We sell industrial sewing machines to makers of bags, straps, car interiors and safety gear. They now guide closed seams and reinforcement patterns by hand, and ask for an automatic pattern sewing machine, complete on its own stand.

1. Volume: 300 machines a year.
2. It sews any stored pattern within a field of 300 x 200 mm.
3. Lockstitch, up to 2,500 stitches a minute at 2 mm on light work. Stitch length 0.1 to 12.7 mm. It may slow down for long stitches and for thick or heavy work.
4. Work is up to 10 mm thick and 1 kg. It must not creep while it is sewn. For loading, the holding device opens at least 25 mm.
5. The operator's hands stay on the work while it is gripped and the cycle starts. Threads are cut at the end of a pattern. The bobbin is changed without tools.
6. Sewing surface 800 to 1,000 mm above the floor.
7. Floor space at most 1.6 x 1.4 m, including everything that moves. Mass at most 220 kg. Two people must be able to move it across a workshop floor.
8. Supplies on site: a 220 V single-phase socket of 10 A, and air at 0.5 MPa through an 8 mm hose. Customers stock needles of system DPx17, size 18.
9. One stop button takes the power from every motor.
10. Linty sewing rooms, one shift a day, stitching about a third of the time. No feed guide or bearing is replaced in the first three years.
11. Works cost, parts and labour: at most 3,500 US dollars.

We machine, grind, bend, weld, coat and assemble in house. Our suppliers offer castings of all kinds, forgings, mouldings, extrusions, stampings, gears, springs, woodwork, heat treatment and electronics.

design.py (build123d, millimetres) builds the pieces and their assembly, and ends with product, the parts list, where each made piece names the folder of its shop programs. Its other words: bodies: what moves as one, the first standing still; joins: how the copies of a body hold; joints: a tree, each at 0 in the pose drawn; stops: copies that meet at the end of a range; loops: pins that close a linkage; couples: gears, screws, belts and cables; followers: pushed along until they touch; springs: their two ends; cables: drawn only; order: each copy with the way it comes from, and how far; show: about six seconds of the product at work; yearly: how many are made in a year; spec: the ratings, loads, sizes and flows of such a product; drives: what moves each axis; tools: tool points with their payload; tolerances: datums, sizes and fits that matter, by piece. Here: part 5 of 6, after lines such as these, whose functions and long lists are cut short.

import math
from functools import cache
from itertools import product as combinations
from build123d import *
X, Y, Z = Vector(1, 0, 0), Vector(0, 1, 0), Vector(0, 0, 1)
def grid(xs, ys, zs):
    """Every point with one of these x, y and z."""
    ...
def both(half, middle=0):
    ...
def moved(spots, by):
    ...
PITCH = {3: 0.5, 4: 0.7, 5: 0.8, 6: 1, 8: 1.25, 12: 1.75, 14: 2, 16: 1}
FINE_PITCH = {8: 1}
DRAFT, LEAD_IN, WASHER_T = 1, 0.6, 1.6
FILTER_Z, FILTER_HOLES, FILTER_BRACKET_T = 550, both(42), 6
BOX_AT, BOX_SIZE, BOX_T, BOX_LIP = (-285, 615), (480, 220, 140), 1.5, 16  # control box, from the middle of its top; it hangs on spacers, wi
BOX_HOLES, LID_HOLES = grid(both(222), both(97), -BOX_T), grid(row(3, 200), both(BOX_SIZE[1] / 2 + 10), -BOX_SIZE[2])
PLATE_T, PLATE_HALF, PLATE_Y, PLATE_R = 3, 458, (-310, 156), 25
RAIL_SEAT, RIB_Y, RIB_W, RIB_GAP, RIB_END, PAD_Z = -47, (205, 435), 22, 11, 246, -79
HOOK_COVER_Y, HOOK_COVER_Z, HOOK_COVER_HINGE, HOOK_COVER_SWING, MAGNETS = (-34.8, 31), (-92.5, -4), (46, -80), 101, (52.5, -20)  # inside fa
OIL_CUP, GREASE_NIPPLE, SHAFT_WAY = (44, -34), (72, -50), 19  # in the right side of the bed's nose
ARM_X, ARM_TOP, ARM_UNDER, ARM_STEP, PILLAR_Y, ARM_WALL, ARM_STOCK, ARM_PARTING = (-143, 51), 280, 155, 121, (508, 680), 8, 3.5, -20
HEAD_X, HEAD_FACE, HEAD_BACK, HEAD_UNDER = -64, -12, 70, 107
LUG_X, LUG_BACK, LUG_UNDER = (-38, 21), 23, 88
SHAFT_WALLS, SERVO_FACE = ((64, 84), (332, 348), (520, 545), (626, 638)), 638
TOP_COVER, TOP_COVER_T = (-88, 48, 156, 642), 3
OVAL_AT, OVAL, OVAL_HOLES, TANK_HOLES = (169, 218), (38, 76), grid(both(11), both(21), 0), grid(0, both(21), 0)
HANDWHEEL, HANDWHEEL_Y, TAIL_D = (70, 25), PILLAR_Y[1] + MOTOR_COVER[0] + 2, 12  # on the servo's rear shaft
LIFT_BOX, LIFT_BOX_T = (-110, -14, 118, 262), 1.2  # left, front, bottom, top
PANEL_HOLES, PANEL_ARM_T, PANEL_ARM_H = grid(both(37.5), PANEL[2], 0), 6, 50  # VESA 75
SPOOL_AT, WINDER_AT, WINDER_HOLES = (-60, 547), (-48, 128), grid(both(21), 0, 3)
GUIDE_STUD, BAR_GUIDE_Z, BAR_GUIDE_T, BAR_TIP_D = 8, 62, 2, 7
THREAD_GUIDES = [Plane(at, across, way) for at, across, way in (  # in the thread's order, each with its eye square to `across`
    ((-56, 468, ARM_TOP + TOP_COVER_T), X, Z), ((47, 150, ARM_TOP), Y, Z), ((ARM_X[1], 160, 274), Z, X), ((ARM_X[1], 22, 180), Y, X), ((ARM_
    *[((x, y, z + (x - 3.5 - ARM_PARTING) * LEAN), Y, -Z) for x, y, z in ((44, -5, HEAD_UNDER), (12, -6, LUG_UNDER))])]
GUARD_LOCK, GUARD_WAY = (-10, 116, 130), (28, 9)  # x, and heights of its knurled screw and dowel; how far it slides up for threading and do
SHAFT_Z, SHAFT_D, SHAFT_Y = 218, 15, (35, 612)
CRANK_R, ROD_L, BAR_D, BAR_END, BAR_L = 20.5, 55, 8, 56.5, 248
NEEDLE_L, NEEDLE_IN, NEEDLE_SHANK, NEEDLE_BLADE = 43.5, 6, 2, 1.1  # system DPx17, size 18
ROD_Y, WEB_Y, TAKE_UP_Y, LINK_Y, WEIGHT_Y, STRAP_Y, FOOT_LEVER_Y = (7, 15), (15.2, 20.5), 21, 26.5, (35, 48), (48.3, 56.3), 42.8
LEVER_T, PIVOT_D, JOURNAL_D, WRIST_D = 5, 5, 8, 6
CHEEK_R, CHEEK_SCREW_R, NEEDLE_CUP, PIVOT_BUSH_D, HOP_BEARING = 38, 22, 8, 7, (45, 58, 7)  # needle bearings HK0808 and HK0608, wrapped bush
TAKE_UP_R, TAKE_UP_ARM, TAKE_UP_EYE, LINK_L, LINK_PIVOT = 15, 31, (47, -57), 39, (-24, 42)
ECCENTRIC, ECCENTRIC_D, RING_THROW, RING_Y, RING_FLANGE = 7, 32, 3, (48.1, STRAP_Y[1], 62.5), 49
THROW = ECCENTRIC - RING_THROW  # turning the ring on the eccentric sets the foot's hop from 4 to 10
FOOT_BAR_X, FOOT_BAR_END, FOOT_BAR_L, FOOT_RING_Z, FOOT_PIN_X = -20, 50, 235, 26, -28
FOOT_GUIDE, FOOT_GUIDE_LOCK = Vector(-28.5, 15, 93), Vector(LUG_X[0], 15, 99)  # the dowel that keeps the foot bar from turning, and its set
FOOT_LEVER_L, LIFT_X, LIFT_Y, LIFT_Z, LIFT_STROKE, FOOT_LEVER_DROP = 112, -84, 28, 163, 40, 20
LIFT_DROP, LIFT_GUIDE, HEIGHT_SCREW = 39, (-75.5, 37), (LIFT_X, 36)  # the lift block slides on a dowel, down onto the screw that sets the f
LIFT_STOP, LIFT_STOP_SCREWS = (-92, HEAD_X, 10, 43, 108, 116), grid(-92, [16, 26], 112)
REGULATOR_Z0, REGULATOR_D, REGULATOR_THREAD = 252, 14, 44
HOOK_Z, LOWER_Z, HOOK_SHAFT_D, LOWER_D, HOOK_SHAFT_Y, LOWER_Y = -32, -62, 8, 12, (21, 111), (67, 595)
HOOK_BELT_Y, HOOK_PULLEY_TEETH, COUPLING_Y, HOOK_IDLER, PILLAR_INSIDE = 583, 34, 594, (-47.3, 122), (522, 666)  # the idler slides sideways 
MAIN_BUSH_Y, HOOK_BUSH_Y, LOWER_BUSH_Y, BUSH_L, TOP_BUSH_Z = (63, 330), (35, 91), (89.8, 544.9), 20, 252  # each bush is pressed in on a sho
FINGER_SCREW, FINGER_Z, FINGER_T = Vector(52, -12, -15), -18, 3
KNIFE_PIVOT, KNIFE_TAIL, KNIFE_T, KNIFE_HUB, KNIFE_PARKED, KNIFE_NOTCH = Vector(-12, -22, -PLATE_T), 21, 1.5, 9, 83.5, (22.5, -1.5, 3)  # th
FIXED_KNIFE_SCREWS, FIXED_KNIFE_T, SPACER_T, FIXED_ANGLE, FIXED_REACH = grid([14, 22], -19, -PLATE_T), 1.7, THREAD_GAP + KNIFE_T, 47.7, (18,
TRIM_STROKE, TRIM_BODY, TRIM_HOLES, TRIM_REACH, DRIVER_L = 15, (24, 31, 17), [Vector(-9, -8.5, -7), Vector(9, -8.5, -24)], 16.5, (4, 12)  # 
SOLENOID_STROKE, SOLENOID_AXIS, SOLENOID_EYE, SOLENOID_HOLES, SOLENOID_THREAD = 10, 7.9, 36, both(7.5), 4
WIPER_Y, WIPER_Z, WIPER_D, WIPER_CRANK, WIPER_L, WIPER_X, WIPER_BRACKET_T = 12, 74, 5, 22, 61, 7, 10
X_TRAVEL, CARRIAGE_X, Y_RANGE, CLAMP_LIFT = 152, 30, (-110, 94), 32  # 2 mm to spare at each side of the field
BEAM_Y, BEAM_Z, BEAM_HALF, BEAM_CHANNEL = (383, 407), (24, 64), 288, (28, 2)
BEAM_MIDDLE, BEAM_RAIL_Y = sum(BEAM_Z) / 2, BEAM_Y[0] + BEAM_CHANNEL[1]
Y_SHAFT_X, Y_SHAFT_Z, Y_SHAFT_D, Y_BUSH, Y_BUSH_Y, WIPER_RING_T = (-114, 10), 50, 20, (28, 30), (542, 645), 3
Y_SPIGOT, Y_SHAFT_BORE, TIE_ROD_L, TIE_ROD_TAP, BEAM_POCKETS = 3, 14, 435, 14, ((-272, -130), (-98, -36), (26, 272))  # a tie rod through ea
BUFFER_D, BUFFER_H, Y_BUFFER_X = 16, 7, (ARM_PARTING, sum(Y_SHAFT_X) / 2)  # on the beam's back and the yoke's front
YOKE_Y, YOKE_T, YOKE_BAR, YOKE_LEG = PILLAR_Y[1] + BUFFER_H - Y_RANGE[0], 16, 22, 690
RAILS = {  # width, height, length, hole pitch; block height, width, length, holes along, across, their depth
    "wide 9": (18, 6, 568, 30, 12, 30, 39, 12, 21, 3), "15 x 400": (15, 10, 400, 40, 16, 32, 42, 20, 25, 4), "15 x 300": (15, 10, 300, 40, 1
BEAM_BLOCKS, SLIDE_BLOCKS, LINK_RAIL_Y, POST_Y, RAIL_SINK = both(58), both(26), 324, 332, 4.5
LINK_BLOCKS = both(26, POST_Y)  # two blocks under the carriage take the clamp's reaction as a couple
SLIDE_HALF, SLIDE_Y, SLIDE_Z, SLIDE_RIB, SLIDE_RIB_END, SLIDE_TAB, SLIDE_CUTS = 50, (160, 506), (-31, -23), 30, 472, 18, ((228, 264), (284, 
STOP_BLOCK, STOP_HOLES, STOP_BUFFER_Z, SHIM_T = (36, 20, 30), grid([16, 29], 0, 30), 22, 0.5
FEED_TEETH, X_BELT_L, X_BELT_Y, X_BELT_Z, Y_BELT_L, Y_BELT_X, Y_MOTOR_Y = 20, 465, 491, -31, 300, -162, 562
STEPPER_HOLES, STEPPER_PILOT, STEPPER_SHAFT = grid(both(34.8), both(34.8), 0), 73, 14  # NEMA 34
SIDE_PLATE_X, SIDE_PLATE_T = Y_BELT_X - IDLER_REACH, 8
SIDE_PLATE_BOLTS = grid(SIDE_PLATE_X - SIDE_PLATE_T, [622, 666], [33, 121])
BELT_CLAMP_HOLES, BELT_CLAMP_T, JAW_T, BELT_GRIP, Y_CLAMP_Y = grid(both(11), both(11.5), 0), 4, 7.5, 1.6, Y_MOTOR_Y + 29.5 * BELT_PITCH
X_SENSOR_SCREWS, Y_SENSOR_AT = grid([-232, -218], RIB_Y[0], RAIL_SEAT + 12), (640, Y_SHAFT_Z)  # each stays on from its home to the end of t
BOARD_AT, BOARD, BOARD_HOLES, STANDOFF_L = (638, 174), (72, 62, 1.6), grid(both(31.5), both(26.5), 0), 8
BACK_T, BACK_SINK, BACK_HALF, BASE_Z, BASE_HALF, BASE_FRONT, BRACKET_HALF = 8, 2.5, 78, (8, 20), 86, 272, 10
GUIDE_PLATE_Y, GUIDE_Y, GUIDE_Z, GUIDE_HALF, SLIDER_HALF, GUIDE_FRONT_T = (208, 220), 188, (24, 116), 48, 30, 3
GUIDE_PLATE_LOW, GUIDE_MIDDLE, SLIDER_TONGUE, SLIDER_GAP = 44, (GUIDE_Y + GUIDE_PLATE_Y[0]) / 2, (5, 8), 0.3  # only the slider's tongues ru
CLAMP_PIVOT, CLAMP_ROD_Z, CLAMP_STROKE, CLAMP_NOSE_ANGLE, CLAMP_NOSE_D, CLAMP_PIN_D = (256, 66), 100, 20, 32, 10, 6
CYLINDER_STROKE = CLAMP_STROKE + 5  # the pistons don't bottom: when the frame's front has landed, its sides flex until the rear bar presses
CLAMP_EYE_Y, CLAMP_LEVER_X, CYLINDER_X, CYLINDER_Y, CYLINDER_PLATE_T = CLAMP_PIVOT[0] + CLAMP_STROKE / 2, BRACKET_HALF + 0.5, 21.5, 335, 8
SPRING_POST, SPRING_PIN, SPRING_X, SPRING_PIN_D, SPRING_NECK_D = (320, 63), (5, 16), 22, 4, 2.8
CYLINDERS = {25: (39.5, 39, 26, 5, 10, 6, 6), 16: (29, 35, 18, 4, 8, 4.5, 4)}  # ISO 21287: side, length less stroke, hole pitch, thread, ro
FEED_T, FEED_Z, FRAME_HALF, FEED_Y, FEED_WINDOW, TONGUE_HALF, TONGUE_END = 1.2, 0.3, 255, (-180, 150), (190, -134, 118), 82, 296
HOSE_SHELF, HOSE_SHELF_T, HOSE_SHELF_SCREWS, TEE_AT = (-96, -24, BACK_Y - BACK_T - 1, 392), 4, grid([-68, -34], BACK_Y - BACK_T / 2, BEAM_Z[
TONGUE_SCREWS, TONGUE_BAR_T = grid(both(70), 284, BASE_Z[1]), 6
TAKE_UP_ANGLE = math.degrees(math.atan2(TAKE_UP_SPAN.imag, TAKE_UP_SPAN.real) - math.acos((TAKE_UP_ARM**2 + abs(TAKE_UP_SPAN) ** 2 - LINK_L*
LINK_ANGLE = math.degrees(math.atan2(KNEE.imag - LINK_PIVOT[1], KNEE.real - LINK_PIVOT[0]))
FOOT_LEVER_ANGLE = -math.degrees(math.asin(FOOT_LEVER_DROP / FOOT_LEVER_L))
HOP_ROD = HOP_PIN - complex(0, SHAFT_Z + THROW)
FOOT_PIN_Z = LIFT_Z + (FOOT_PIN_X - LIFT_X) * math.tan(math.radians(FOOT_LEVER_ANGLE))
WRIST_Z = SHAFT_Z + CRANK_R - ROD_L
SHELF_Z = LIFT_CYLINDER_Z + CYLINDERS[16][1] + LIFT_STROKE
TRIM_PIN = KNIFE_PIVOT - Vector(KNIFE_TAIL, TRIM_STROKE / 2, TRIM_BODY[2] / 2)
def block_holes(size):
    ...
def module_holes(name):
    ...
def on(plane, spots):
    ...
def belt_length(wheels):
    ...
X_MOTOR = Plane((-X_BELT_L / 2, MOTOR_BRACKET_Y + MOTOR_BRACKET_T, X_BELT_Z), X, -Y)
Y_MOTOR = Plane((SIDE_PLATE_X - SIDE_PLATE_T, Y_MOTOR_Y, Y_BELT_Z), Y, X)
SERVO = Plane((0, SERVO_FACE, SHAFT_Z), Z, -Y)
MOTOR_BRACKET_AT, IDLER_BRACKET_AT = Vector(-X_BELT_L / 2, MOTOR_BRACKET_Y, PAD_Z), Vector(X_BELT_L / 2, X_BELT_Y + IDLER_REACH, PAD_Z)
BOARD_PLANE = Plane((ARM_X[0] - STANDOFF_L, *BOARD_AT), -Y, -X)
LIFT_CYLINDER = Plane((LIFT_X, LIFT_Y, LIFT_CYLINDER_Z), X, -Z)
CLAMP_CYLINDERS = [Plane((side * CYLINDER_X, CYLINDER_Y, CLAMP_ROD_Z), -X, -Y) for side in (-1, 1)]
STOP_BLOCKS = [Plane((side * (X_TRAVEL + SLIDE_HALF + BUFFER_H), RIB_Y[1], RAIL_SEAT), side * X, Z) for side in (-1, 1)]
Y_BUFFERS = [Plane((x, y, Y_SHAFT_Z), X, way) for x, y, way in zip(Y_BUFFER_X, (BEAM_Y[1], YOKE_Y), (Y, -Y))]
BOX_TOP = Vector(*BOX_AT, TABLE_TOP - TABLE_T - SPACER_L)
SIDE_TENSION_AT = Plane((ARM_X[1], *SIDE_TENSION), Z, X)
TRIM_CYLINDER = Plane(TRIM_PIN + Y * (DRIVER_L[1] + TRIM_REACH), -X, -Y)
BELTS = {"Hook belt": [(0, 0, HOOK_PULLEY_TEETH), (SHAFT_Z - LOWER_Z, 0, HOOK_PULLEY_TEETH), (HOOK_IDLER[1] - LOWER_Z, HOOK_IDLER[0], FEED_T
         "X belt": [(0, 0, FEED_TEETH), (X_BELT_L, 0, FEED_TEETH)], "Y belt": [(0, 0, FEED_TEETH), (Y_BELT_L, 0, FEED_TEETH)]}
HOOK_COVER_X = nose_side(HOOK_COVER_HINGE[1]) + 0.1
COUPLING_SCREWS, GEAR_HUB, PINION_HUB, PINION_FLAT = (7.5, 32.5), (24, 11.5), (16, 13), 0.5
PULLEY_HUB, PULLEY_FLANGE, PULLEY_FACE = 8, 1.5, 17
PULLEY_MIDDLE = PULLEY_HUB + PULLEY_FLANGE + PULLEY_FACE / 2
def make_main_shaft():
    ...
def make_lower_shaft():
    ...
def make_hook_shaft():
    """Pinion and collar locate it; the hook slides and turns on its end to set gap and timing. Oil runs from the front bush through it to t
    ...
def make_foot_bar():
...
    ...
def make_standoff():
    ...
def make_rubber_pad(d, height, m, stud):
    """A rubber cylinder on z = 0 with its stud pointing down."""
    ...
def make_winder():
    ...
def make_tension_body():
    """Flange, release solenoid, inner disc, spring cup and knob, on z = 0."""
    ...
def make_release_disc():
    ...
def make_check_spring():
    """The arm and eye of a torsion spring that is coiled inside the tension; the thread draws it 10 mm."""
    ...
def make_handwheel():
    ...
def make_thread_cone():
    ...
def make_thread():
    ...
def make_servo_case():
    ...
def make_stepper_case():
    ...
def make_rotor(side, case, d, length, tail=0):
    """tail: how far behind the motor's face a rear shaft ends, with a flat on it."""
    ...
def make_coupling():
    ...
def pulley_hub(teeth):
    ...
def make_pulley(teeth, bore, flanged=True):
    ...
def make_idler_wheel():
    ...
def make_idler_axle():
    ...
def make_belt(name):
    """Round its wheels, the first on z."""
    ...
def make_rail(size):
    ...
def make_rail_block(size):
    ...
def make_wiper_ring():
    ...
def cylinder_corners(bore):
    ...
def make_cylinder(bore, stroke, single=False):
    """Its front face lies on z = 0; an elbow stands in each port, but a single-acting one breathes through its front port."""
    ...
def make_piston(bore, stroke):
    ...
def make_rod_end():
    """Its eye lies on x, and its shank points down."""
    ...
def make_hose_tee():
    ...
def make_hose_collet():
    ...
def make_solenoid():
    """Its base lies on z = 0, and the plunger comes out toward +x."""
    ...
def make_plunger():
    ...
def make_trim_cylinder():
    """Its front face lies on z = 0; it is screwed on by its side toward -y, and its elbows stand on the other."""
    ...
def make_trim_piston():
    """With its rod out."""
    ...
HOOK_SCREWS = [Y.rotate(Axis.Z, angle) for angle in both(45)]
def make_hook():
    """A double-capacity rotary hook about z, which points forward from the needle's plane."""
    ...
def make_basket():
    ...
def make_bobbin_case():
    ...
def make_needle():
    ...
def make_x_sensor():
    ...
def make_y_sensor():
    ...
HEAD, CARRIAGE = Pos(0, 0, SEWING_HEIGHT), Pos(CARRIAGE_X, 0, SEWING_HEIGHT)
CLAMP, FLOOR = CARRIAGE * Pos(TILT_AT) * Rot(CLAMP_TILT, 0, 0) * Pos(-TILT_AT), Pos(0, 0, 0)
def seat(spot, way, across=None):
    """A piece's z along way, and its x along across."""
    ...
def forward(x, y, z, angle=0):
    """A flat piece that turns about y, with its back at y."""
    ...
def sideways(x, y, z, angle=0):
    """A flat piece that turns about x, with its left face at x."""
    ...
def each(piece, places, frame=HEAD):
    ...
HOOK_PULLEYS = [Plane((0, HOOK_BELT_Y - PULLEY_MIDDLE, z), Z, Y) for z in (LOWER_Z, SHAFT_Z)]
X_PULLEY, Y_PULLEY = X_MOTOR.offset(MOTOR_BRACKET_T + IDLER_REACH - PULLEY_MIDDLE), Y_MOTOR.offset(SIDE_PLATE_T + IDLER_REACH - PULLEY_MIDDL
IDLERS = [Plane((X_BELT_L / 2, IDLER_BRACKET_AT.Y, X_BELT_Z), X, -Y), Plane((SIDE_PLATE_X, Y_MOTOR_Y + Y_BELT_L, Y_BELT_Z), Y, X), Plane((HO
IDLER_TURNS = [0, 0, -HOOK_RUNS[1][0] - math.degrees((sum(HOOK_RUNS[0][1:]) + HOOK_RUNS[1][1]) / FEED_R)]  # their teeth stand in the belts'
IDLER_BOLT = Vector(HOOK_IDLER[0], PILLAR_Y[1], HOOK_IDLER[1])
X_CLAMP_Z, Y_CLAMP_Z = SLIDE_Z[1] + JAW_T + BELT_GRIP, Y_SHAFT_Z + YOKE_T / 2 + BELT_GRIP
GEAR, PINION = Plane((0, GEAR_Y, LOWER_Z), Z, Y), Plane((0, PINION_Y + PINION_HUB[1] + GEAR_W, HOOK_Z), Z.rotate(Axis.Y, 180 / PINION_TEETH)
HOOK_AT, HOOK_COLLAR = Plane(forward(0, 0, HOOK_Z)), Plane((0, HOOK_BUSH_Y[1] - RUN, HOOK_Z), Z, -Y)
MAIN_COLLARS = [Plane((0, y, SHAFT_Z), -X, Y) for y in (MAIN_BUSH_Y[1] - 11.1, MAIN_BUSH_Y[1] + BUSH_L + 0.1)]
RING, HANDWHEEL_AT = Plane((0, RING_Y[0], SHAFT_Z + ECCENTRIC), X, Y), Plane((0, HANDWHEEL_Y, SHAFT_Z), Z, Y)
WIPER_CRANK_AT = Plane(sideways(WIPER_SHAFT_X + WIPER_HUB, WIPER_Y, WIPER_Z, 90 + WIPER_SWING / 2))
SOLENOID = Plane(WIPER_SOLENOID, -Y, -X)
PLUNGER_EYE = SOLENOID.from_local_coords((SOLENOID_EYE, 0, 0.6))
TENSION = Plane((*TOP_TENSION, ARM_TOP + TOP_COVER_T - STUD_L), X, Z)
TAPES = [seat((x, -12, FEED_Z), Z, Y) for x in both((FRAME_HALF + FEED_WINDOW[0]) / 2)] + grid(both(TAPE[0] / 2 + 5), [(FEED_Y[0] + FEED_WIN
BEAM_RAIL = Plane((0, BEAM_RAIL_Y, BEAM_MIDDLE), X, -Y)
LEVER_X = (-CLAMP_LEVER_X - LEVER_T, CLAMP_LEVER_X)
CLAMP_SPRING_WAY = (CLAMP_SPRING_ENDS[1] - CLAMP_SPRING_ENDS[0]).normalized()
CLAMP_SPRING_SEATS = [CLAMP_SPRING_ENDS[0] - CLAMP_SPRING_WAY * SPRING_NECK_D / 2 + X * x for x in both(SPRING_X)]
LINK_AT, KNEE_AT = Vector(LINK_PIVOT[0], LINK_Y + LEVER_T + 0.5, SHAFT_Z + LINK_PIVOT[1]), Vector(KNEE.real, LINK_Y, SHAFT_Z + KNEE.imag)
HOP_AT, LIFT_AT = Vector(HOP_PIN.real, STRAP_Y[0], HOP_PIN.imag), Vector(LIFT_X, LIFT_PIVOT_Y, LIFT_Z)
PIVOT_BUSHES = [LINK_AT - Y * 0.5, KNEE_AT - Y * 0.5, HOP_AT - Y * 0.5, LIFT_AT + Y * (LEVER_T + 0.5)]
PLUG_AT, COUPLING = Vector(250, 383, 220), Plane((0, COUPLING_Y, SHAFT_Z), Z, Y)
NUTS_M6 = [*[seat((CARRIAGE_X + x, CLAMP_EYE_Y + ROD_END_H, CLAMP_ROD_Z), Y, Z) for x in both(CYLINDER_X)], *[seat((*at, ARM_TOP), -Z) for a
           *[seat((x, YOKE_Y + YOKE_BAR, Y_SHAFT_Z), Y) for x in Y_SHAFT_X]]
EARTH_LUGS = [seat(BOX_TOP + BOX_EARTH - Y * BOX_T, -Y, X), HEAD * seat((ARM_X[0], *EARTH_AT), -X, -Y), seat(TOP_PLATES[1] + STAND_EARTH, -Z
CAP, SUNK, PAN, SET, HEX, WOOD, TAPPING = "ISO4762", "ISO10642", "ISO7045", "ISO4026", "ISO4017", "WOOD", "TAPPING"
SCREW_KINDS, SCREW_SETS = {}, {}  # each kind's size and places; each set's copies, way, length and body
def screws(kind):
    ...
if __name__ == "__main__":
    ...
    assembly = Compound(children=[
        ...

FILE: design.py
        HEAD * BOARD_PLANE.location * make_junction_board(),  # Junction board-1
        *each(make_standoff(), [seat(spot, -X) for spot in on(BOARD_PLANE, BOARD_HOLES)]),  # Standoff
        *each(make_earth_lug(), EARTH_LUGS, FLOOR),  # Earth lug

        *each(make_bush(SHAFT_D, SHAFT_D + 6), [seat((0, y, SHAFT_Z), Y) for y in MAIN_BUSH_Y]),  # Main bush
        *each(make_bush(LOWER_D, LOWER_D + 6), [seat((0, y, LOWER_Z), Y) for y in LOWER_BUSH_Y]),  # Lower bush
        *each(make_bush(BAR_D, BAR_D + 4), [seat((0, y, HOOK_Z), Y) for y in HOOK_BUSH_Y] + grid([FOOT_BAR_X, 0], 0, LUG_UNDER) + grid(0, 0, TOP_BUSH_Z)),  # Small bush
        HEAD * seat((0, SHAFT_WALLS[2][1], SHAFT_Z), -Y) * make_sleeve(20.5, 32, 9),  # Bearing outer ring-1
        HEAD * seat((0, SHAFT_WALLS[2][1], SHAFT_Z), -Y) * make_sleeve(SHAFT_D, 20.4, 9),  # Bearing inner ring-1
        HEAD * seat((0, SHAFT_Y[0], SHAFT_Z), Y, Z) * make_main_shaft(),  # Main shaft-1
        *each(make_main_collar(), MAIN_COLLARS),  # Main collar
        HEAD * COUPLING.location * make_coupling(),  # Coupling-1
        HEAD * SERVO.location * make_servo_case(),  # Servo stator-1
        HEAD * SERVO.location * make_rotor(80, 74, SERVO_SHAFT, 24, HANDWHEEL_Y + 20 - SERVO_FACE),  # Servo rotor-1
        HEAD * HANDWHEEL_AT.location * make_handwheel(),  # Handwheel-1
        HEAD * HOOK_PULLEYS[1].location * make_pulley(HOOK_PULLEY_TEETH, SHAFT_D),  # Upper pulley-1
        HEAD * HOOK_PULLEYS[0].location * make_pulley(HOOK_PULLEY_TEETH, LOWER_D, flanged=False),  # Lower pulley-1
        HEAD * HOOK_PULLEYS[0].offset(PULLEY_MIDDLE).location * make_belt("Hook belt"),  # Hook belt-1
        HEAD * seat(IDLERS[2].origin, Y) * make_idler_post(),  # Idler post-1
        HEAD * seat(IDLER_BOLT, Y) * make_washer(8.4, 16, WASHER_T),  # Washer M8-1
        HEAD * seat((0, LOWER_Y[0], LOWER_Z), Y, Z) * make_lower_shaft(),  # Lower shaft-1
        HEAD * GEAR.location * make_hook_gear(),  # Hook gear-1
        HEAD * PINION.location * make_hook_pinion(),  # Hook pinion-1
        HEAD * seat((0, HOOK_SHAFT_Y[0], HOOK_Z), Y, PINION.x_dir) * make_hook_shaft(),  # Hook shaft-1
        HEAD * HOOK_COLLAR.location * make_set_collar(),  # Hook collar-1
        HEAD * HOOK_AT.location * make_hook(),  # Hook-1
        HEAD * HOOK_AT.location * make_basket(),  # Hook basket-1
        HEAD * HOOK_AT.location * make_bobbin_case(),  # Bobbin case-1
        HEAD * Pos(0, 0, FINGER_Z) * make_basket_finger(),  # Basket finger-1
        HEAD * Pos(0, 0, SHAFT_Z) * make_crank(),  # Crank-1
        HEAD * RING.location * Pos(0, RING_THROW, 0) * make_eccentric_ring(),  # Eccentric ring-1
        HEAD * forward(0, STRAP_Y[1], SHAFT_Z + THROW) * make_sleeve(HOP_BEARING[0], 51.4, HOP_BEARING[2]),  # Hop bearing inner ring-1
        HEAD * forward(0, STRAP_Y[1], SHAFT_Z + THROW) * make_sleeve(51.5, *HOP_BEARING[1:]),  # Hop bearing outer ring-1
        HEAD * Pos(0, 0, SHAFT_Z) * make_needle_crank(),  # Needle crank-1
        HEAD * forward(0, ROD_Y[1], SHAFT_Z + CRANK_R, -90) * make_needle_rod(),  # Needle rod-1
        *each(make_sleeve(JOURNAL_D + 0.02, JOURNAL_D + 4, NEEDLE_CUP), [forward(0, ROD_Y[1], SHAFT_Z + CRANK_R), forward(0, TAKE_UP_Y + NEEDLE_CUP, SHAFT_Z + TAKE_UP_R)]),  # Needle bearing
        HEAD * forward(0, ROD_Y[1], WRIST_Z) * make_sleeve(WRIST_D + 0.02, WRIST_D + 4, NEEDLE_CUP),  # Wrist bearing-1
        *each(make_sleeve(PIVOT_D, PIVOT_BUSH_D + 0.03, LEVER_T), [seat(spot, -Y) for spot in PIVOT_BUSHES]),  # Pivot bush
        HEAD * Pos(0, 0, WRIST_Z) * make_bar_clamp(),  # Bar clamp-1
        HEAD * Pos(0, 0, BAR_END) * make_needle_bar(),  # Needle bar-1
        HEAD * Pos(0, 0, BAR_GUIDE_Z) * make_bar_guide(),  # Bar guide-1
        HEAD * Pos(0, 0, BAR_END + NEEDLE_IN) * make_needle(),  # Needle-1
        HEAD * forward(0, TAKE_UP_Y + LEVER_T, SHAFT_Z + TAKE_UP_R, TAKE_UP_ANGLE) * make_take_up_lever(),  # Take-up lever-1
        HEAD * forward(LINK_AT.X, LINK_Y + LEVER_T, LINK_AT.Z, LINK_ANGLE) * make_take_up_link(),  # Take-up link-1
        HEAD * seat(LINK_AT, Y) * make_link_post(),  # Link post-1
        *each(make_shoulder_screw("5 x 6"), [seat(spot, -Y) for spot in (LINK_AT, KNEE_AT, HOP_AT)] + [seat(LIFT_AT, Y)] + [seat((side * HOOK_COVER_X, *HOOK_COVER_HINGE), X * side) for side in (-1, 1)]),  # Link screw
        HEAD * forward(0, STRAP_Y[1], SHAFT_Z + THROW, math.degrees(math.atan2(HOP_ROD.imag, HOP_ROD.real))) * make_hop_rod(),  # Hop rod-1
        HEAD * forward(LIFT_X, FOOT_LEVER_Y + LEVER_T, LIFT_Z, FOOT_LEVER_ANGLE) * make_foot_lever(),  # Foot lever-1
        HEAD * Pos(FOOT_BAR_X, 0, FOOT_PIN_Z) * make_foot_clamp(),  # Foot clamp-1
        HEAD * Pos(FOOT_BAR_X, 0, FOOT_BAR_END) * make_foot_bar(),  # Foot bar-1
        HEAD * Pos(0, 0, FOOT_RING_Z) * make_inner_foot(),  # Inner foot-1
        HEAD * Pos(FOOT_BAR_X, 0, FOOT_PIN_Z + 7) * make_presser_spring(),  # Presser spring-1
        HEAD * Pos(FOOT_BAR_X, 0, REGULATOR_Z0) * make_presser_knob(),  # Presser knob-1
        HEAD * Pos(FOOT_BAR_X, 0, ARM_TOP) * make_nut(REGULATOR_D),  # Lock nut-1
        HEAD * Pos(FOOT_GUIDE) * make_pin(PIVOT_D, 70),  # Dowel 5x70-1
        HEAD * Pos(LIFT_X, LIFT_Y, SHELF_Z) * make_lift_shelf(),  # Lift shelf-1
        HEAD * LIFT_CYLINDER.location * make_cylinder(16, LIFT_STROKE),  # Lift cylinder-1
        HEAD * LIFT_CYLINDER.location * make_piston(16, LIFT_STROKE),  # Lift piston-1
        HEAD * Pos(LIFT_X, LIFT_Y, LIFT_Z) * make_lift_block(),  # Lift block-1
        HEAD * make_lift_stop(),  # Lift stop-1
        HEAD * Pos(*LIFT_GUIDE, LIFT_Z + 6 - 60) * make_pin(6, 60),  # Dowel 6x60-1
        HEAD * seat((*HEIGHT_SCREW, LIFT_STOP[4]), -Z) * make_nut(5),  # Nut M5-1
        *each(make_pin(PIVOT_D, 12), [seat((FOOT_PIN_X, STRAP_Y[0] - 0.3, FOOT_PIN_Z), -Y), seat((GUARD_LOCK[0], HEAD_FACE - 0.2, GUARD_LOCK[2]), -Y)]),  # Dowel 5x12
        HEAD * Pos(KNIFE_PIVOT - Z * SPACER_T) * make_moving_knife(),  # Moving knife-1
        HEAD * seat(KNIFE_PIVOT, -Z) * make_shoulder_screw("5 x 4"),  # Knife screw-1
        HEAD * seat(KNIFE_PIVOT, -Z) * make_washer(5.3, 10, 0.5),  # Wave washer-1
        HEAD * Pos(0, 0, -PLATE_T - SPACER_T) * make_knife_spacer(),  # Knife spacer-1
        HEAD * Pos(KNIFE_PIVOT - Z * (SPACER_T + FIXED_KNIFE_T)) * make_fixed_knife(),  # Fixed knife-1
        HEAD * TRIM_CYLINDER.location * make_trim_cylinder(),  # Trim cylinder-1
        HEAD * TRIM_CYLINDER.location * make_trim_piston(),  # Trim piston-1
        HEAD * Pos(TRIM_PIN) * make_knife_driver(),  # Knife driver-1
        HEAD * seat((TRIM_PIN.X, TRIM_PIN.Y, -PLATE_T - 0.3), -Z) * make_pin(3, 12),  # Dowel 3x12-1
        HEAD * SOLENOID.location * make_solenoid(),  # Solenoid-1
        HEAD * SOLENOID.location * make_plunger(),  # Plunger-1
        HEAD * seat(PLUNGER_EYE, SOLENOID.z_dir) * make_pin(2, 10),  # Dowel 2x10-1
        HEAD * Pos(LUG_X[0], 0, 0) * make_wiper_bracket(),  # Wiper bracket-1
        HEAD * sideways(WIPER_SHAFT_X, WIPER_Y, WIPER_Z) * make_wiper_shaft(),  # Wiper shaft-1
        HEAD * WIPER_CRANK_AT.location * make_wiper_crank(),  # Wiper crank-1
        HEAD * Pos(WIPER_X, WIPER_Y, WIPER_Z) * make_wiper(),  # Wiper-1

        HEAD * Pos(*SPOOL_AT, ARM_TOP + TOP_COVER_T - STUD_L) * make_spool_pin(),  # Spool pin-1
        HEAD * Pos(*SPOOL_AT, ARM_TOP + TOP_COVER_T) * make_thread_cone(),  # Thread cone-1
        HEAD * Pos(*SPOOL_AT, ARM_TOP + TOP_COVER_T) * make_thread(),  # Thread-1
        HEAD * TENSION.location * make_tension_post(),  # Tension post-1
        *each(make_tension_disc(), [TENSION.offset(TENSION_SEAT + k * TENSION_DISC_T) for k in (0, 1)]),  # Tension disc
        HEAD * TENSION.offset(TENSION_SEAT + 2 * TENSION_DISC_T).location * make_tension_spring(),  # Tension spring-1
        HEAD * TENSION.offset(TENSION_SEAT + 2 * TENSION_DISC_T + TENSION_SPRING_L).location * make_knurled_nut(),  # Tension nut-1
        HEAD * SIDE_TENSION_AT.location * make_tension_body(),  # Tension body-1
        HEAD * SIDE_TENSION_AT.offset(TENSION_DISC_Z).location * make_release_disc(),  # Release disc-1
        HEAD * SIDE_TENSION_AT.location * make_check_spring(),  # Check spring-1
        *each(make_thread_guide(), [guide.offset(-GUIDE_STUD) for guide in THREAD_GUIDES]),  # Thread guide
        HEAD * Pos(*WINDER_AT, ARM_TOP) * make_winder(),  # Bobbin winder-1

        *each(make_rail("15 x 400"), grid(0, RIB_Y, RAIL_SEAT)),  # X rail
        *each(make_rail_block("15 x 400"), grid(SLIDE_BLOCKS, RIB_Y, RAIL_SEAT), CARRIAGE),  # X block
        *each(make_stop_block(), STOP_BLOCKS),  # Stop block
        *each(make_rubber_pad(BUFFER_D, BUFFER_H, 4, 8), [seat(plane.origin + Z * STOP_BUFFER_Z, -plane.x_dir) for plane in STOP_BLOCKS] + Y_BUFFERS),  # Buffer
        HEAD * make_x_sensor(),  # X sensor-1

        HEAD * Pos(MOTOR_BRACKET_AT) * make_x_motor_bracket(),  # X motor bracket-1
        HEAD * Pos(IDLER_BRACKET_AT) * make_x_idler_bracket(),  # X idler bracket-1
        *each(make_stepper_case(), [X_MOTOR, Y_MOTOR]),  # Stepper stator
        *each(make_rotor(86, STEPPER_L - 20, STEPPER_SHAFT, 37), [X_MOTOR, Y_MOTOR]),  # Stepper rotor
        *each(make_pulley(FEED_TEETH, STEPPER_SHAFT), [X_PULLEY, Y_PULLEY]),  # Feed pulley
        *each(make_idler_axle(), IDLERS),  # Idler axle
        *each(make_idler_wheel(), [plane.location * Rot(0, 0, turn) for plane, turn in zip(IDLERS, IDLER_TURNS)]),  # Idler wheel
        HEAD * X_PULLEY.offset(PULLEY_MIDDLE).location * make_belt("X belt"),  # X belt-1
        HEAD * Y_PULLEY.offset(PULLEY_MIDDLE).location * make_belt("Y belt"),  # Y belt-1
        *each(make_belt_jaw(), [Pos(CARRIAGE_X, X_BELT_Y, SLIDE_Z[1] + JAW_T), seat((Y_BELT_X, Y_CLAMP_Y, Y_CLAMP_Z), -Z, Y)]),  # Belt jaw
        CARRIAGE * Pos(0, X_BELT_Y, X_CLAMP_Z) * make_belt_clamp(),  # Belt clamp-1
        CARRIAGE * make_x_slide(),  # X slide-1
        CARRIAGE * make_left_sheet(),  # Left sheet-1
        CARRIAGE * make_right_sheet(),  # Right sheet-1
        CARRIAGE * seat((0, LINK_RAIL_Y, SLIDE_Z[1]), Z, Y) * make_rail("15 x 300"),  # Link rail-1
        *each(make_rail_block("15 x 300"), [seat((0, y, SLIDE_Z[1]), Z, Y) for y in LINK_BLOCKS], CARRIAGE),  # Link block
        *each(make_sleeve(Y_SHAFT_D + 0.02, Y_BUSH[0] + 0.02, Y_BUSH[1]), [seat(spot, Y) for spot in grid(Y_SHAFT_X, Y_BUSH_Y, Y_SHAFT_Z)]),  # Linear bush
        *each(make_wiper_ring(), [seat((x, y, Y_SHAFT_Z), way) for y, way in zip(PILLAR_Y, (-Y, Y)) for x in Y_SHAFT_X]),  # Wiper ring
        *each(make_y_shaft(), [seat((x, YOKE_Y, Y_SHAFT_Z), -Y, X) for x in Y_SHAFT_X]),  # Y shaft
        *each(make_stud(6, TIE_ROD_L), [seat((x, BEAM_Y[1] - Y_SPIGOT - 12, Y_SHAFT_Z), -Y) for x in Y_SHAFT_X]),  # Shaft stud
        HEAD * make_beam(),  # Beam-1
        *each(make_beam_cap(), [seat((side * BEAM_HALF, 0, BEAM_MIDDLE), Z * side, X * side) for side in (-1, 1)]),  # Beam cap
        HEAD * BEAM_RAIL.location * make_rail("wide 9"),  # Beam rail-1
        *each(make_rail_block("wide 9"), [Pos(x, 0, 0) * BEAM_RAIL.location for x in BEAM_BLOCKS], CARRIAGE),  # Beam block
        HEAD * Pos(0, 0, Y_SHAFT_Z) * make_yoke(),  # Yoke-1
        HEAD * Pos(SIDE_PLATE_X, 0, 0) * make_y_motor_plate(),  # Y motor plate-1
        *each(make_plate_spacer(), [seat(spot + X * SIDE_PLATE_T, X) for spot in SIDE_PLATE_BOLTS] + moved(BOX_HOLES, BOX_TOP + Z * BOX_T - HEAD.position)),  # Plate spacer
        HEAD * seat((SIDE_PLATE_X - SIDE_PLATE_T, *Y_SENSOR_AT), X) * make_y_sensor(),  # Y sensor-1

        CARRIAGE * make_carriage_post(),  # Carriage post-1
        CARRIAGE * Pos(0, 0, POST_TOP) * make_post_shim(),  # Post shim-1
        CARRIAGE * make_carriage_base(),  # Carriage base-1
        CARRIAGE * make_carriage_back(),  # Carriage back-1
        CARRIAGE * Pos(0, 0, HOSE_SHELF_SCREWS[0].Z) * make_hose_shelf(),  # Hose shelf-1
        CARRIAGE * Pos(*TEE_AT, HOSE_SHELF_SCREWS[0].Z + HOSE_SHELF_T) * make_hose_tee(),  # Hose tee-1
        CARRIAGE * Pos(*TEE_AT, HOSE_SHELF_SCREWS[0].Z + HOSE_SHELF_T) * make_hose_collet(),  # Hose collet-1
        CARRIAGE * make_clamp_bracket(),  # Clamp bracket-1
        CARRIAGE * make_cylinder_plate(),  # Cylinder plate-1
        *each(make_cylinder(25, CYLINDER_STROKE, single=True), CLAMP_CYLINDERS, CARRIAGE),  # Clamp cylinder
        *each(make_piston(25, CYLINDER_STROKE), CLAMP_CYLINDERS, CARRIAGE),  # Clamp piston
        *each(make_stud(6, 55), [seat((x, CLAMP_EYE_Y + ROD_END_H - 10, CLAMP_ROD_Z), -Y) for x in both(CYLINDER_X)], CARRIAGE),  # Stud
        *each(make_nut(6), NUTS_M6),  # Nut M6
        *each(make_rod_end(), [seat((x, CLAMP_EYE_Y, CLAMP_ROD_Z), -Y, X) for x in both(CYLINDER_X)], CARRIAGE),  # Rod end
        CARRIAGE * seat((-CROSS_PIN_HALF, CLAMP_EYE_Y, CLAMP_ROD_Z), X) * make_cross_pin(),  # Cross pin-1
        *each(make_e_clip(), [seat((side * CLIP_X, CLAMP_EYE_Y, CLAMP_ROD_Z), X * side, -Z) for side in (-1, 1)], CARRIAGE),  # E-clip
        *each(make_clamp_lever(), [sideways(x, *CLAMP_PIVOT) for x in LEVER_X], CARRIAGE),  # Clamp lever
        *each(make_shoulder_screw("8 x 6"), [seat((side * BRACKET_HALF, *CLAMP_PIVOT), X * side) for side in (-1, 1)], CARRIAGE),  # Lever screw
        *each(make_spring_anchor(16), [seat(CLAMP_SPRING_ENDS[1] + X * side * (SPRING_X + ANCHOR_NECK - 16), X * side) for side in (-1, 1)], CARRIAGE),  # Spring anchor 16
        *each(make_spring_anchor(25), [seat(CLAMP_SPRING_ENDS[0] + X * side * (SPRING_X + ANCHOR_NECK - 25), X * side) for side in (-1, 1)], CARRIAGE),  # Spring anchor 25
        *each(make_clamp_spring(), [seat(spot, CLAMP_SPRING_WAY) for spot in CLAMP_SPRING_SEATS], CARRIAGE),  # Clamp spring
        CLAMP * make_guide_plate(),  # Guide plate-1
        *each(make_slider_guide(), [seat((side * SLIDER_HALF, GUIDE_MIDDLE, 0), Z, X * side) for side in (-1, 1)], CLAMP),  # Slider guide
        CLAMP * make_guide_front(),  # Guide front-1
        CLAMP * make_clamp_slider(),  # Clamp slider-1
        CLAMP * make_frame_holder(),  # Frame holder-1
        CLAMP * make_clamp_frame(),  # Clamp frame-1
        CARRIAGE * make_feed_plate(),  # Feed plate-1
        *each(make_slide_tape(), TAPES, CARRIAGE),  # Slide tape
        CARRIAGE * Pos(0, TONGUE_SCREWS[0].Y, BASE_Z[1] + FEED_T) * make_tongue_bar(),  # Tongue bar-1

        *screws("Cap screw M3x8"),  # Cap screw M3x8
        *screws("Cap screw M3x12"),  # Cap screw M3x12
        *screws("Cap screw M3x16"),  # Cap screw M3x16
        *screws("Cap screw M3x20"),  # Cap screw M3x20
        *screws("Cap screw M4x6"),  # Cap screw M4x6
        *screws("Cap screw M4x10"),  # Cap screw M4x10
        *screws("Cap screw M4x12"),  # Cap screw M4x12
        *screws("Cap screw M4x14"),  # Cap screw M4x14
        *screws("Cap screw M4x16"),  # Cap screw M4x16
        *screws("Cap screw M4x20"),  # Cap screw M4x20
        *screws("Cap screw M4x35"),  # Cap screw M4x35
        *screws("Cap screw M4x45"),  # Cap screw M4x45
        *screws("Cap screw M5x12"),  # Cap screw M5x12
        *screws("Cap screw M5x16"),  # Cap screw M5x16
        *screws("Cap screw M5x25"),  # Cap screw M5x25
        *screws("Cap screw M5x35"),  # Cap screw M5x35
        *screws("Cap screw M5x40"),  # Cap screw M5x40
        *screws("Cap screw M6x14"),  # Cap screw M6x14
        *screws("Cap screw M6x16"),  # Cap screw M6x16
        *screws("Cap screw M6x20"),  # Cap screw M6x20
        *screws("Cap screw M6x25"),  # Cap screw M6x25
        *screws("Cap screw M6x55"),  # Cap screw M6x55
        *screws("Cap screw M6x60"),  # Cap screw M6x60
        *screws("Cap screw M8x25"),  # Cap screw M8x25
        *screws("Cap screw M8x30"),  # Cap screw M8x30
        *screws("Countersunk screw M3x8"),  # Countersunk screw M3x8
        *screws("Countersunk screw M4x10"),  # Countersunk screw M4x10
        *screws("Countersunk screw M4x16"),  # Countersunk screw M4x16
        *screws("Countersunk screw M5x16"),  # Countersunk screw M5x16
        *screws("Countersunk screw M5x20"),  # Countersunk screw M5x20
        *screws("Hexagon bolt M8x12"),  # Hexagon bolt M8x12
        *screws("Pan screw M3x6"),  # Pan screw M3x6
        *screws("Pan screw M3x8"),  # Pan screw M3x8
        *screws("Pan screw M4x5"),  # Pan screw M4x5
        *screws("Pan screw M4x6"),  # Pan screw M4x6
        *screws("Pan screw M4x8"),  # Pan screw M4x8
        *screws("Pan screw M4x10"),  # Pan screw M4x10
        *screws("Pan screw M4x12"),  # Pan screw M4x12
        *screws("Pan screw M4x16"),  # Pan screw M4x16
        *screws("Pan screw M4x40"),  # Pan screw M4x40
        *screws("Pan screw M5x8"),  # Pan screw M5x8
        *screws("Set screw M3x3"),  # Set screw M3x3
        *screws("Set screw M3x6"),  # Set screw M3x6
        *screws("Set screw M3x8"),  # Set screw M3x8
        *screws("Set screw M4x4"),  # Set screw M4x4
        *screws("Set screw M4x5"),  # Set screw M4x5
        *screws("Set screw M4x6"),  # Set screw M4x6
        *screws("Set screw M4x12"),  # Set screw M4x12
        *screws("Set screw M5x5"),  # Set screw M5x5
        *screws("Set screw M5x6"),  # Set screw M5x6
        *screws("Set screw M5x8"),  # Set screw M5x8
        *screws("Set screw M5x30"),  # Set screw M5x30
        *screws("Set screw M6x6"),  # Set screw M6x6
        *screws("Set screw M6x8"),  # Set screw M6x8
        *screws("Set screw M6x10"),  # Set screw M6x10
        *screws("Set screw M6x12"),  # Set screw M6x12
        *screws("Tapping screw 4.8x25"),  # Tapping screw 4.8x25
        *screws("Tapping screw 4.8x65"),  # Tapping screw 4.8x65
        *screws("Wood screw 5x30"),  # Wood screw 5x30
    ])


# ======== Product
def some(name, *numbers):
    return [f"{name}-{k}" for k in numbers]


def one(*names):
    return [f"{name}-1" for name in names]


def every(name, places):
    return some(name, *range(1, len(places) + 1))


def thread(male, d, start, way, length, pitch=None):
    return {"male": male, "d": d, "pitch": pitch or PITCH[d], "from": list(Vector(start)), "to": list(Vector(start) + way * length)}


def tapped(d, spots, way, length):
    return [thread(False, d, spot, way, length) for spot in spots]


def stud(d, way, length, start=(0, 0, 0)):
    return [thread(True, d, start, way, length)]


def made(material, finish, *names, **more):
    return {name: {"folder": name.lower().replace(" ", "_").replace("-", "_"), "material": material, "finish": finish, **more} for name in names}


def bought(what, material, finish, grams, **more):
    return {"bought": what, "material": material, "finish": finish, "grams": grams, **more}


WHITE, CREAM, BLACK, BRIGHT = "#e8e7e4 paint", "#e0dcd0 paint", "blackened steel", "steel"
SHEET, PLATE, BAR, ALUMINIUM = "steel DC01", "mild steel S235", "steel C45", "aluminium 6061-T6"
CASTOR, BRAKE_CASTOR = "swivel castor 75 x 32, M12 x 15, 150 kg", "swivel castor 75 x 32, M12 x 15, brake, 150 kg"
PEDAL_UNIT, PANEL_UNIT, STOP_UNIT = "twin foot switch 24 V", "7 inch touch panel 24 V 6 W, RS-422, with a 24 V outlet for the winder that is wired through from a pair of its own", "emergency stop button 16 mm, latching, 2 NC, 30 V DC 3 A"
SERVO_UNIT, STEPPER_UNIT = "AC servo motor for sewing machines 220 V 750 W, 80 mm flange, keyed shaft 19 x 24, rear shaft 12, with encoder", "closed-loop stepper motor NEMA 34, 10 N m, 60 V 6 A, keyed shaft, with encoder"
HOOK_UNIT, SOLENOID_UNIT = "double-capacity rotary hook with oiled race, basket and bobbin case", "pull solenoid 24 V, 20 W at 25% duty, frame 30 x 16 x 14, stroke 10, spring return"
LIFT_UNIT, CLAMP_UNIT, TEE_UNIT = "compact air cylinder 16 x 40 with M5 elbows", "single-acting compact air cylinder 25 x 25, spring return, with M5 elbow", "push-in Y fitting for 6 mm tube, with stud"
RAIL_UNITS = {"wide 9": "profile rail and carriage miniature 9 wide, 568 long", "15 x 400": "profile rail and carriage miniature 15, 400 long", "15 x 300": "profile rail and carriage miniature 15, 300 long"}
FAN_UNIT, GLAND_UNIT = "axial fan 80 x 80 x 25, 24 V 2.4 W, 64 m3/h, closed corners", "cable gland M16 x 1.5, cable 4.5 to 10 mm, nylon"
IDLER_UNIT, SPOOL_UNIT = "toothed idler HTD 5M, 20 teeth, on ball bearings with M8 stud", "cone of polyester thread"
TRIM_UNIT, TENSION_UNIT = "double-acting mini air cylinder 12 x 15, non-rotating, with M3 elbows", "thread tension with check spring and release solenoid 24 V 5 W"
CONNECTOR_UNIT, HOP_UNIT = "keyed circular connector M16, panel socket with nut and screw-locked plug, 250 V 10 A, each pair with its own coding", "sealed ball bearing 6809-2RS, 45 x 58 x 7"
BELT_GRADES = {"Hook belt": "timing belt HTD 5M", **dict.fromkeys(("X belt", "Y belt"), "high-torque timing belt HTD 5M, HP grade")}
MODULE_UNITS = {"Controller": ("pattern sewing controller 24 V 15 W", 600), "Servo drive": ("servo drive 220 V 750 W with fuse and mains filter", 1200), "Stepper drive": ("closed-loop stepper drive 60 V 8 A", 550),
                "Feed supply": ("enclosed power supply 220 V to 60 V 600 W with fuse", 1050), "Logic supply": ("enclosed power supply 220 V to 24 V 100 W with fuse", 400),
                "Contactor": ("two-pole contactor 250 V 16 A with mirror contact, coil 24 V 2.4 W", 250)}

PIECES = {
    **made("cast iron", WHITE, "Bed"),
    **made("cast iron", WHITE, "Arm", threads=tapped(REGULATOR_D, [(FOOT_BAR_X, 0, ARM_TOP)], -Z, 23) + [thread(False, 4, guide.origin, -guide.z_dir, GUIDE_STUD) for guide in THREAD_GUIDES[1:]]),
    **made("aluminium A356", WHITE, "Face cover", "Motor cover"),
    **made(PLATE, CREAM, "Stand foot", "Castor pad", "Top plate"),
    **made(SHEET, CREAM, "Left column", "Right column", "Cross beam", "Low rail", "Control box", "Box lid", "Belt guard"),
    **made("plywood", "#e6e5e2 paint", "Table"),
    **made(SHEET, WHITE, "Side cover", "Lift cover", "Housing", "Housing front", "Housing back", "Rear cover", "Rear floor", "Bed cover", "Top cover", "Take-up guard", "Hook cover"),
    **made(SHEET, "chrome", "Oval cover"),
    **made(ALUMINIUM, WHITE, "Side support", "Middle support"),
    **made("stainless steel 304", "#8f9094 steel", "Work plate", "Needle plate"),
    **made("stainless steel 304", "stainless steel", "Feed plate", "Wiper", "Guide front", "Bar guide", "Post shim"),
    **made(PLATE, BLACK, "Hinge block", "Panel arm", "X idler bracket", "Y motor plate", "Belt clamp", "Basket finger", "Knife spacer"),
    **made("acetal (POM)", "black plastic", "Slider guide"),
    **made("phenolic laminate", "#c9a227 plastic", "Left sheet", "Right sheet"),
    **made("acrylic", "clear", "Clamp frame"),
    **made("polycarbonate", "clear", "Needle guard"),
    **made(ALUMINIUM, "#1d6fa8 anodised aluminium", "Frame holder"),
    **made(ALUMINIUM, "black anodised aluminium", "X slide", "Carriage post"),
    **made(ALUMINIUM, "aluminium", "Beam", threads=tapped(6, grid(Y_SHAFT_X, BEAM_Y[1] - Y_SPIGOT, Y_SHAFT_Z), -Y, TIE_ROD_TAP)),
    **made(ALUMINIUM, "aluminium", "Beam cap", "Yoke", "X motor bracket", "Plate spacer", "Carriage base", "Carriage back", "Hose shelf", "Clamp bracket", "Cylinder plate",
           "Guide plate", "Clamp slider", "Tongue bar", "Lift shelf", "Cover post", "Wiper bracket", "Lift stop", "Stop block", "Knife driver"),
    **made("hardened shaft steel", BRIGHT, "Main shaft", "Lower shaft", "Hook shaft", "Needle bar", "Foot bar", "Y shaft", "Cross pin"),
    **made(BAR, BRIGHT, "Hinge pin", "Link post", "Wiper shaft", "Hook gear", "Hook pinion", "Eccentric ring", "Idler post"),
    **made("case-hardening steel 16MnCr5", BRIGHT, "Needle crank", "Bar clamp"),
    **made(BAR, BLACK, "Main collar", "Belt jaw", "Crank", "Take-up link", "Foot lever", "Foot clamp", "Lift block", "Wiper crank"),
    **made("aluminium 7075-T6", "aluminium", "Needle rod", "Hop rod"),
    **made(BAR, "chrome", "Take-up lever", "Inner foot", "Tension disc"),
    **made(BAR, "#b9a878 zinc steel", "Clamp lever"),
    **made(BAR, "chrome", "Presser knob", threads=stud(REGULATOR_D, Z, REGULATOR_THREAD)),
    **made(BAR, "chrome", "Spool pin", "Tension post", threads=stud(6, Z, STUD_RELIEF[1])),
    **made(BAR, "chrome", "Thread guide", threads=stud(4, Z, GUIDE_STUD - 1.5)),
    **made("tool steel O1", BRIGHT, "Moving knife", "Fixed knife"),
    **made("spring steel", BRIGHT, "Tension spring", "Presser spring", "Clamp spring"),
    **made("FR4", "green", "Junction board"),
    **{kind: {"bought": f"{standard} {'' if standard in (WOOD, TAPPING) else 'M'}{m}x{length}", "finish": BLACK if standard in (CAP, SET) else "zinc steel"} for kind, ((standard, m, length), _) in SCREW_KINDS.items()},
    **{f"Nut M{m}": {"bought": f"ISO4032 M{m}"} for m in (4, 5, 6, 8)}, "Lock nut": {"bought": f"ISO4035 M{REGULATOR_D}", "finish": "chrome"},
    **{f"Dowel {size}": {"bought": f"ISO2338 {size}"} for size in ("2x10", "3x12", "5x12", "5x70", "6x60", "8x24")},
    "Tension nut": {"bought": "DIN466 M5", "finish": "chrome"}, "Stud": {"bought": "ROD M6x55"}, "Shaft stud": {"bought": f"ROD M6x{TIE_ROD_L}"}, "E-clip": {"bought": "DIN6799 5"},
    "Washer M8": {"bought": "ISO7089 M8"}, "Wave washer": {"bought": "DIN137 M5"}, "Magnet": {"bought": "MAGNET 10x2"}, "Wide washer M6": bought("wide washer DIN 9021, 6.4 x 18", "steel", "zinc steel", 2.8),
    "Hook collar": bought("set collar DIN 705, 8 x 16 x 8", "steel", BRIGHT, 9, threads=tapped(4, [(HOOK_SHAFT_D, 0, HOOK_SHAFT_D / 2)], -X, HOOK_SHAFT_D / 2)),
    "Earth lug": bought("toothed ring terminal M4 for the earth wire, self-locking", "brass", "brass", 0.6),
    **{f"Spring anchor {length}": bought(f"grooved pin with neck DIN 1469, 4 x {length}", "steel", BRIGHT, length / 10) for length in (16, 25)},
    "Bearing outer ring": {"bought": "BEARING 6002"}, "Bearing inner ring": {"bought": "BEARING 6002"},
    **{f"Hop bearing {ring} ring": bought(HOP_UNIT, "bearing steel", BRIGHT, 20) for ring in ("inner", "outer")},
    **{name: bought(f"hardened hinge screw, shoulder {size}, thread M{SHOULDERS[size][2]} x {SHOULDERS[size][3]}", "alloy steel", BLACK, grams, threads=stud(SHOULDERS[size][2], -Z, SHOULDERS[size][3]))
       for name, size, grams in (("Link screw", "5 x 6", 3), ("Knife screw", "5 x 4", 1.5), ("Lever screw", "8 x 6", 10))},
    "Standoff": bought("hexagon standoff M3 x 8, male and female", "brass", "brass", 2, threads=stud(3, -Z, 6, (0, 0, -STANDOFF_L)) + tapped(3, [(0, 0, 0)], -Z, 6)),
    "Main bush": bought("sintered bronze bush 15 x 21 x 20", "sintered bronze", "bronze", 23), "Lower bush": bought("sintered bronze bush 12 x 18 x 20", "sintered bronze", "bronze", 19),
    "Small bush": bought("sintered bronze bush 8 x 12 x 20", "sintered bronze", "bronze", 8), "Needle bearing": bought("drawn cup needle bearing HK0808, 8 x 12 x 8", "bearing steel", BRIGHT, 2.7),
    "Wrist bearing": bought("drawn cup needle bearing HK0608, 6 x 10 x 8", "bearing steel", BRIGHT, 2.1), "Pivot bush": bought("wrapped bush, PTFE on bronze, 5 x 7 x 5", "bronze", "bronze", 0.7),
    "Oil tank": bought("oil tank 25 ml with felt and four wicks", "PA6", "white plastic", 30, threads=tapped(4, moved(TANK_HOLES, -Z * ARM_WALL), -Z, 6.5)),
    "Oil cup": bought("elbow oil cup M8 x 1 with lid and wick", "brass", "brass", 12, threads=[thread(True, 8, (0, 0, 0), -Z, 7, FINE_PITCH[8])]), "Grease nipple": bought("grease nipple DIN 71412 A, M6", "steel", "zinc steel", 3, threads=stud(6, -Z, 5.5)),
    "Linear bush": bought("compact linear ball bush KH2030, 20 x 28 x 30, 950 N", "bearing steel", BRIGHT, 33), "Wiper ring": bought("shaft wiper 20 x 28", "rubber NBR", "black rubber", 6),
    "Tube plug": bought("tube end plug for tube 60 x 60 x 2-3", "polyethylene", "black plastic", 19),
    "Castor fork": bought(CASTOR, "zinc steel", "zinc steel", 300, threads=stud(12, Z, 15)), "Castor wheel": bought(CASTOR, "polyurethane", "#5a1c26 plastic", 140),
    "Brake castor fork": bought(BRAKE_CASTOR, "zinc steel", "zinc steel", 350, threads=stud(12, Z, 15)), "Brake castor wheel": bought(BRAKE_CASTOR, "polyurethane", "#5a1c26 plastic", 140),
    "Edge band": bought("soft table edge band 40 x 2", "TPE", "#8d9092 plastic", 390),
    "Filter regulator": bought("air filter and regulator G1/4, 0.5 MPa, with bracket", "aluminium", "black plastic", 320, threads=tapped(5, grid(0, 0, FILTER_HOLES), -X, FILTER_BRACKET_T)),
    **{name: bought(what, "aluminium", "dark grey paint", grams, threads=tapped(4, module_holes(name), Z, MODULE_EAR_T)) for name, (what, grams) in MODULE_UNITS.items()},
    "Socket": bought(CONNECTOR_UNIT, "zinc", "chrome", 12, threads=stud(16, -Z, 12) + stud(16, Z, 8, (0, 0, 2))), "Socket nut": bought(CONNECTOR_UNIT, "brass", "chrome", 3, threads=tapped(16, [(0, 0, -BOX_T)], -Z, 3)),
    "Lead plug": bought(CONNECTOR_UNIT, "zinc", "chrome", 18, threads=tapped(16, [(0, 0, 3)], Z, 7)), "Filter grille": bought("fan grille 80 mm with filter mat, IP40", "ABS", "black plastic", 20),
    "Edge trim": bought("rubber edge trim, clips on 1.5 mm sheet", "rubber", "black rubber", 3, flexible=True),
    "Cable gland": bought(GLAND_UNIT, "PA6", "black plastic", 6, threads=[thread(True, 16, (0, 0, 0), -Z, 8, 1.5)]),
    "Gland nut": bought(GLAND_UNIT, "PA6", "black plastic", 1.3, threads=[thread(False, 16, (0, 0, -BOX_T), -Z, 5, 1.5)]),
    "Fan frame": bought(FAN_UNIT, "PBT", "black plastic", 50), "Fan rotor": bought(FAN_UNIT, "PBT", "dark grey plastic", 30),
    "Power switch": bought("two-pole mains switch in its box, 250 V 10 A, with thermal cut-out and cord grips", "ABS", "grey plastic", 220),
    "Mains plug": bought("moulded mains plug, three pins, 250 V 10 A", "PVC", "black plastic", 45),
    "Pedal base": bought(PEDAL_UNIT, "ABS", "#cdbfa6 plastic", 650), "Clamp treadle": bought(PEDAL_UNIT, "ABS", "#d6c9ae plastic", 90), "Start treadle": bought(PEDAL_UNIT, "ABS", "black plastic", 90),
    "Rubber mount": bought("rubber damping ring 40 x 6.6 x 8", "rubber", "black rubber", 12),
    "Buffer": bought("polyurethane end buffer 16 x 7 with M4 stud", "polyurethane", "black rubber", 4, threads=stud(4, -Z, 8)),
    **{f"Hole plug {d}": bought(f"rubber hole plug {d} mm", "rubber", "white rubber", round(d / 7)) for d in (10, SHAFT_WAY)}, "Screw cap": bought("cap for an M5 socket screw", "polyethylene", "white plastic", 0.3),
    "Cable clip": bought("nylon P-clip 14 mm, 10 wide, M4", "PA6", "white plastic", 1),
    "Guard screw": bought("knurled screw DIN 464, M5 x 10", "steel", "zinc steel", 18, threads=stud(5, -Z, 10)),
    "Stop nut": bought("switch nut M16 x 1", "brass", "chrome", 3, threads=tapped(16, [(0, 0, -LIFT_BOX_T)], -Z, 3)),
    "Stop switch": bought(STOP_UNIT, "PA6", "black plastic", 12, threads=stud(16, -Z, 12)), "Stop button": bought(STOP_UNIT, "PA6", "#c0202c plastic", 3),
    "Panel case": bought(PANEL_UNIT, "ABS", "#39444e plastic", 540, threads=tapped(4, PANEL_HOLES, -Y, 10)), "Panel screen": bought(PANEL_UNIT, "glass", "#9db2bd plastic", 60),
    "Valve block": bought("pneumatic solenoid valves, one 3/2 and two 5/2, on a manifold with flow controls and silencers, 24 V 2.5 W each", "aluminium", "aluminium", 250),
    "Coupling": bought("jaw coupling 40 x 40, bores 15 and 19 with keyway", "aluminium", "aluminium", 105, threads=tapped(6, grid(20, 0, COUPLING_SCREWS), -X, 10.5)),
    "Servo stator": bought(SERVO_UNIT, "aluminium", "black paint", 1800), "Servo rotor": bought(SERVO_UNIT, "steel", BRIGHT, 700),
    "Stepper stator": bought(STEPPER_UNIT, "steel", "black paint", 3100), "Stepper rotor": bought(STEPPER_UNIT, "steel", BRIGHT, 1200),
    "Handwheel": bought("smooth disc handwheel 70, bore 12", "bakelite", "black plastic", 85, threads=tapped(5, [(TAIL_D / 2, 0, 5)], X, 7)),
    **{name: bought(f"timing pulley HTD 5M, {teeth} teeth, 15 mm belt, bore {bore}" + " with keyway" * (bore in KEYS) + ", no flanges" * (bore == LOWER_D), "aluminium", "aluminium", grams, threads=tapped(4, [(bore / 2, 0, PULLEY_HUB / 2)], X, (pulley_hub(teeth) - bore) / 2))
       for name, teeth, bore, grams in (("Upper pulley", HOOK_PULLEY_TEETH, SHAFT_D, 130), ("Lower pulley", HOOK_PULLEY_TEETH, LOWER_D, 125), ("Feed pulley", FEED_TEETH, STEPPER_SHAFT, 38))},
    "Idler axle": bought(IDLER_UNIT, "steel", BRIGHT, 32, threads=stud(8, -Z, 16)), "Idler wheel": bought(IDLER_UNIT, "aluminium", "aluminium", 35),
    **{name: bought(f"{BELT_GRADES[name]}, 15 wide, endless, {belt_length(wheels):.0f} long", "rubber", "black rubber", round(belt_length(wheels) / 20), flexible=True) for name, wheels in BELTS.items()},
    "Hook": bought(HOOK_UNIT, "hardened steel", "chrome", 80, threads=[thread(False, 4, way * 9 - Z * 26, -way, 5) for way in HOOK_SCREWS]),
    "Hook basket": bought(HOOK_UNIT, "hardened steel", "chrome", 25), "Bobbin case": bought(HOOK_UNIT, "steel", "chrome", 22),
    "Needle": bought("sewing machine needle DPx17, size 18", "hardened steel", "chrome", 0.5), "Needle hole guide": bought("needle hole guide with a 2 mm hole, hardened and polished", "hardened steel", "chrome", 1.3),
    "Lift cylinder": bought(LIFT_UNIT, "aluminium", "aluminium", 135, threads=tapped(4, moved(cylinder_corners(16), -Z * (CYLINDERS[16][1] + LIFT_STROKE)), Z, 10)),
    "Lift piston": bought(LIFT_UNIT, "stainless steel", BRIGHT, 28, threads=tapped(4, [(0, 0, CYLINDERS[16][5])], -Z, 10)),
    "Clamp cylinder": bought(CLAMP_UNIT, "aluminium", "aluminium", 195, threads=tapped(5, cylinder_corners(25), -Z, 10)),
    "Clamp piston": bought(CLAMP_UNIT, "stainless steel", BRIGHT, 36, threads=tapped(6, [(0, 0, CYLINDERS[25][5])], -Z, 14)),
    "Trim cylinder": bought(TRIM_UNIT, "aluminium", "aluminium", 32, threads=tapped(3, TRIM_HOLES, Y, 6.5)), "Trim piston": bought(TRIM_UNIT, "stainless steel", BRIGHT, 9, threads=stud(5, Z, 5.5, (0, 0, TRIM_REACH))),
    **{name: bought(TENSION_UNIT, "steel", "chrome", grams) for name, grams in (("Tension body", 75), ("Release disc", 5), ("Check spring", 0.15))},
    "Slide tape": bought("self-adhesive PTFE tape 25 x 0.25", "PTFE", "white plastic", 3.3),
    "Rod end": bought("rod end bearing SI 6, tapped M6", "steel", "zinc steel", 25, threads=tapped(6, [(0, 0, -ROD_END_H)], Z, 12)),
    "Hose tee": bought(TEE_UNIT, "PBT", "black plastic", 14, threads=stud(4, -Z, HOSE_SHELF_T)), "Hose collet": bought(TEE_UNIT, "POM", "#3656c4 plastic", 1),
    "Solenoid": bought(SOLENOID_UNIT, "zinc steel", "zinc steel", 25, threads=tapped(3, grid(SOLENOID_HOLES, 0, 0), Z, SOLENOID_THREAD)), "Plunger": bought(SOLENOID_UNIT, "steel", BRIGHT, 6),
    **{name: bought(RAIL_UNITS[size], "bearing steel", "ground steel", grams) for name, size, grams in (("Beam rail", "wide 9", 450), ("X rail", "15 x 400", 424), ("Link rail", "15 x 300", 318))},

    **{name: bought(RAIL_UNITS[size], "bearing steel", "ground steel", grams, threads=tapped(3, grid(*block_holes(size), RAILS[size][4]), -Z, RAILS[size][9]))
       for name, size, grams in (("Beam block", "wide 9", 40), ("X block", "15 x 400", 59), ("Link block", "15 x 300", 59))},
    "X sensor": bought("inductive proximity sensor, block type, 5 mm range, 24 V NPN", "PBT", "#d8a21c plastic", 15),
    "Y sensor": bought("inductive proximity sensor M8 x 1, 4 mm range, 24 V NPN", "brass", "chrome", 18, threads=[thread(True, 8, (0, 0, 0), Z, SIDE_PLATE_T, FINE_PITCH[8])]),
    "Bobbin winder": bought("bobbin winder with its own motor, 24 V 3 W, and a diode in its lead", "steel", "chrome", 70),
    "Thread cone": bought(SPOOL_UNIT, "PP", "#d8343c plastic", 25, prop=True), "Thread": bought(SPOOL_UNIT, "polyester", "#23262e fabric", 60, prop=True)}
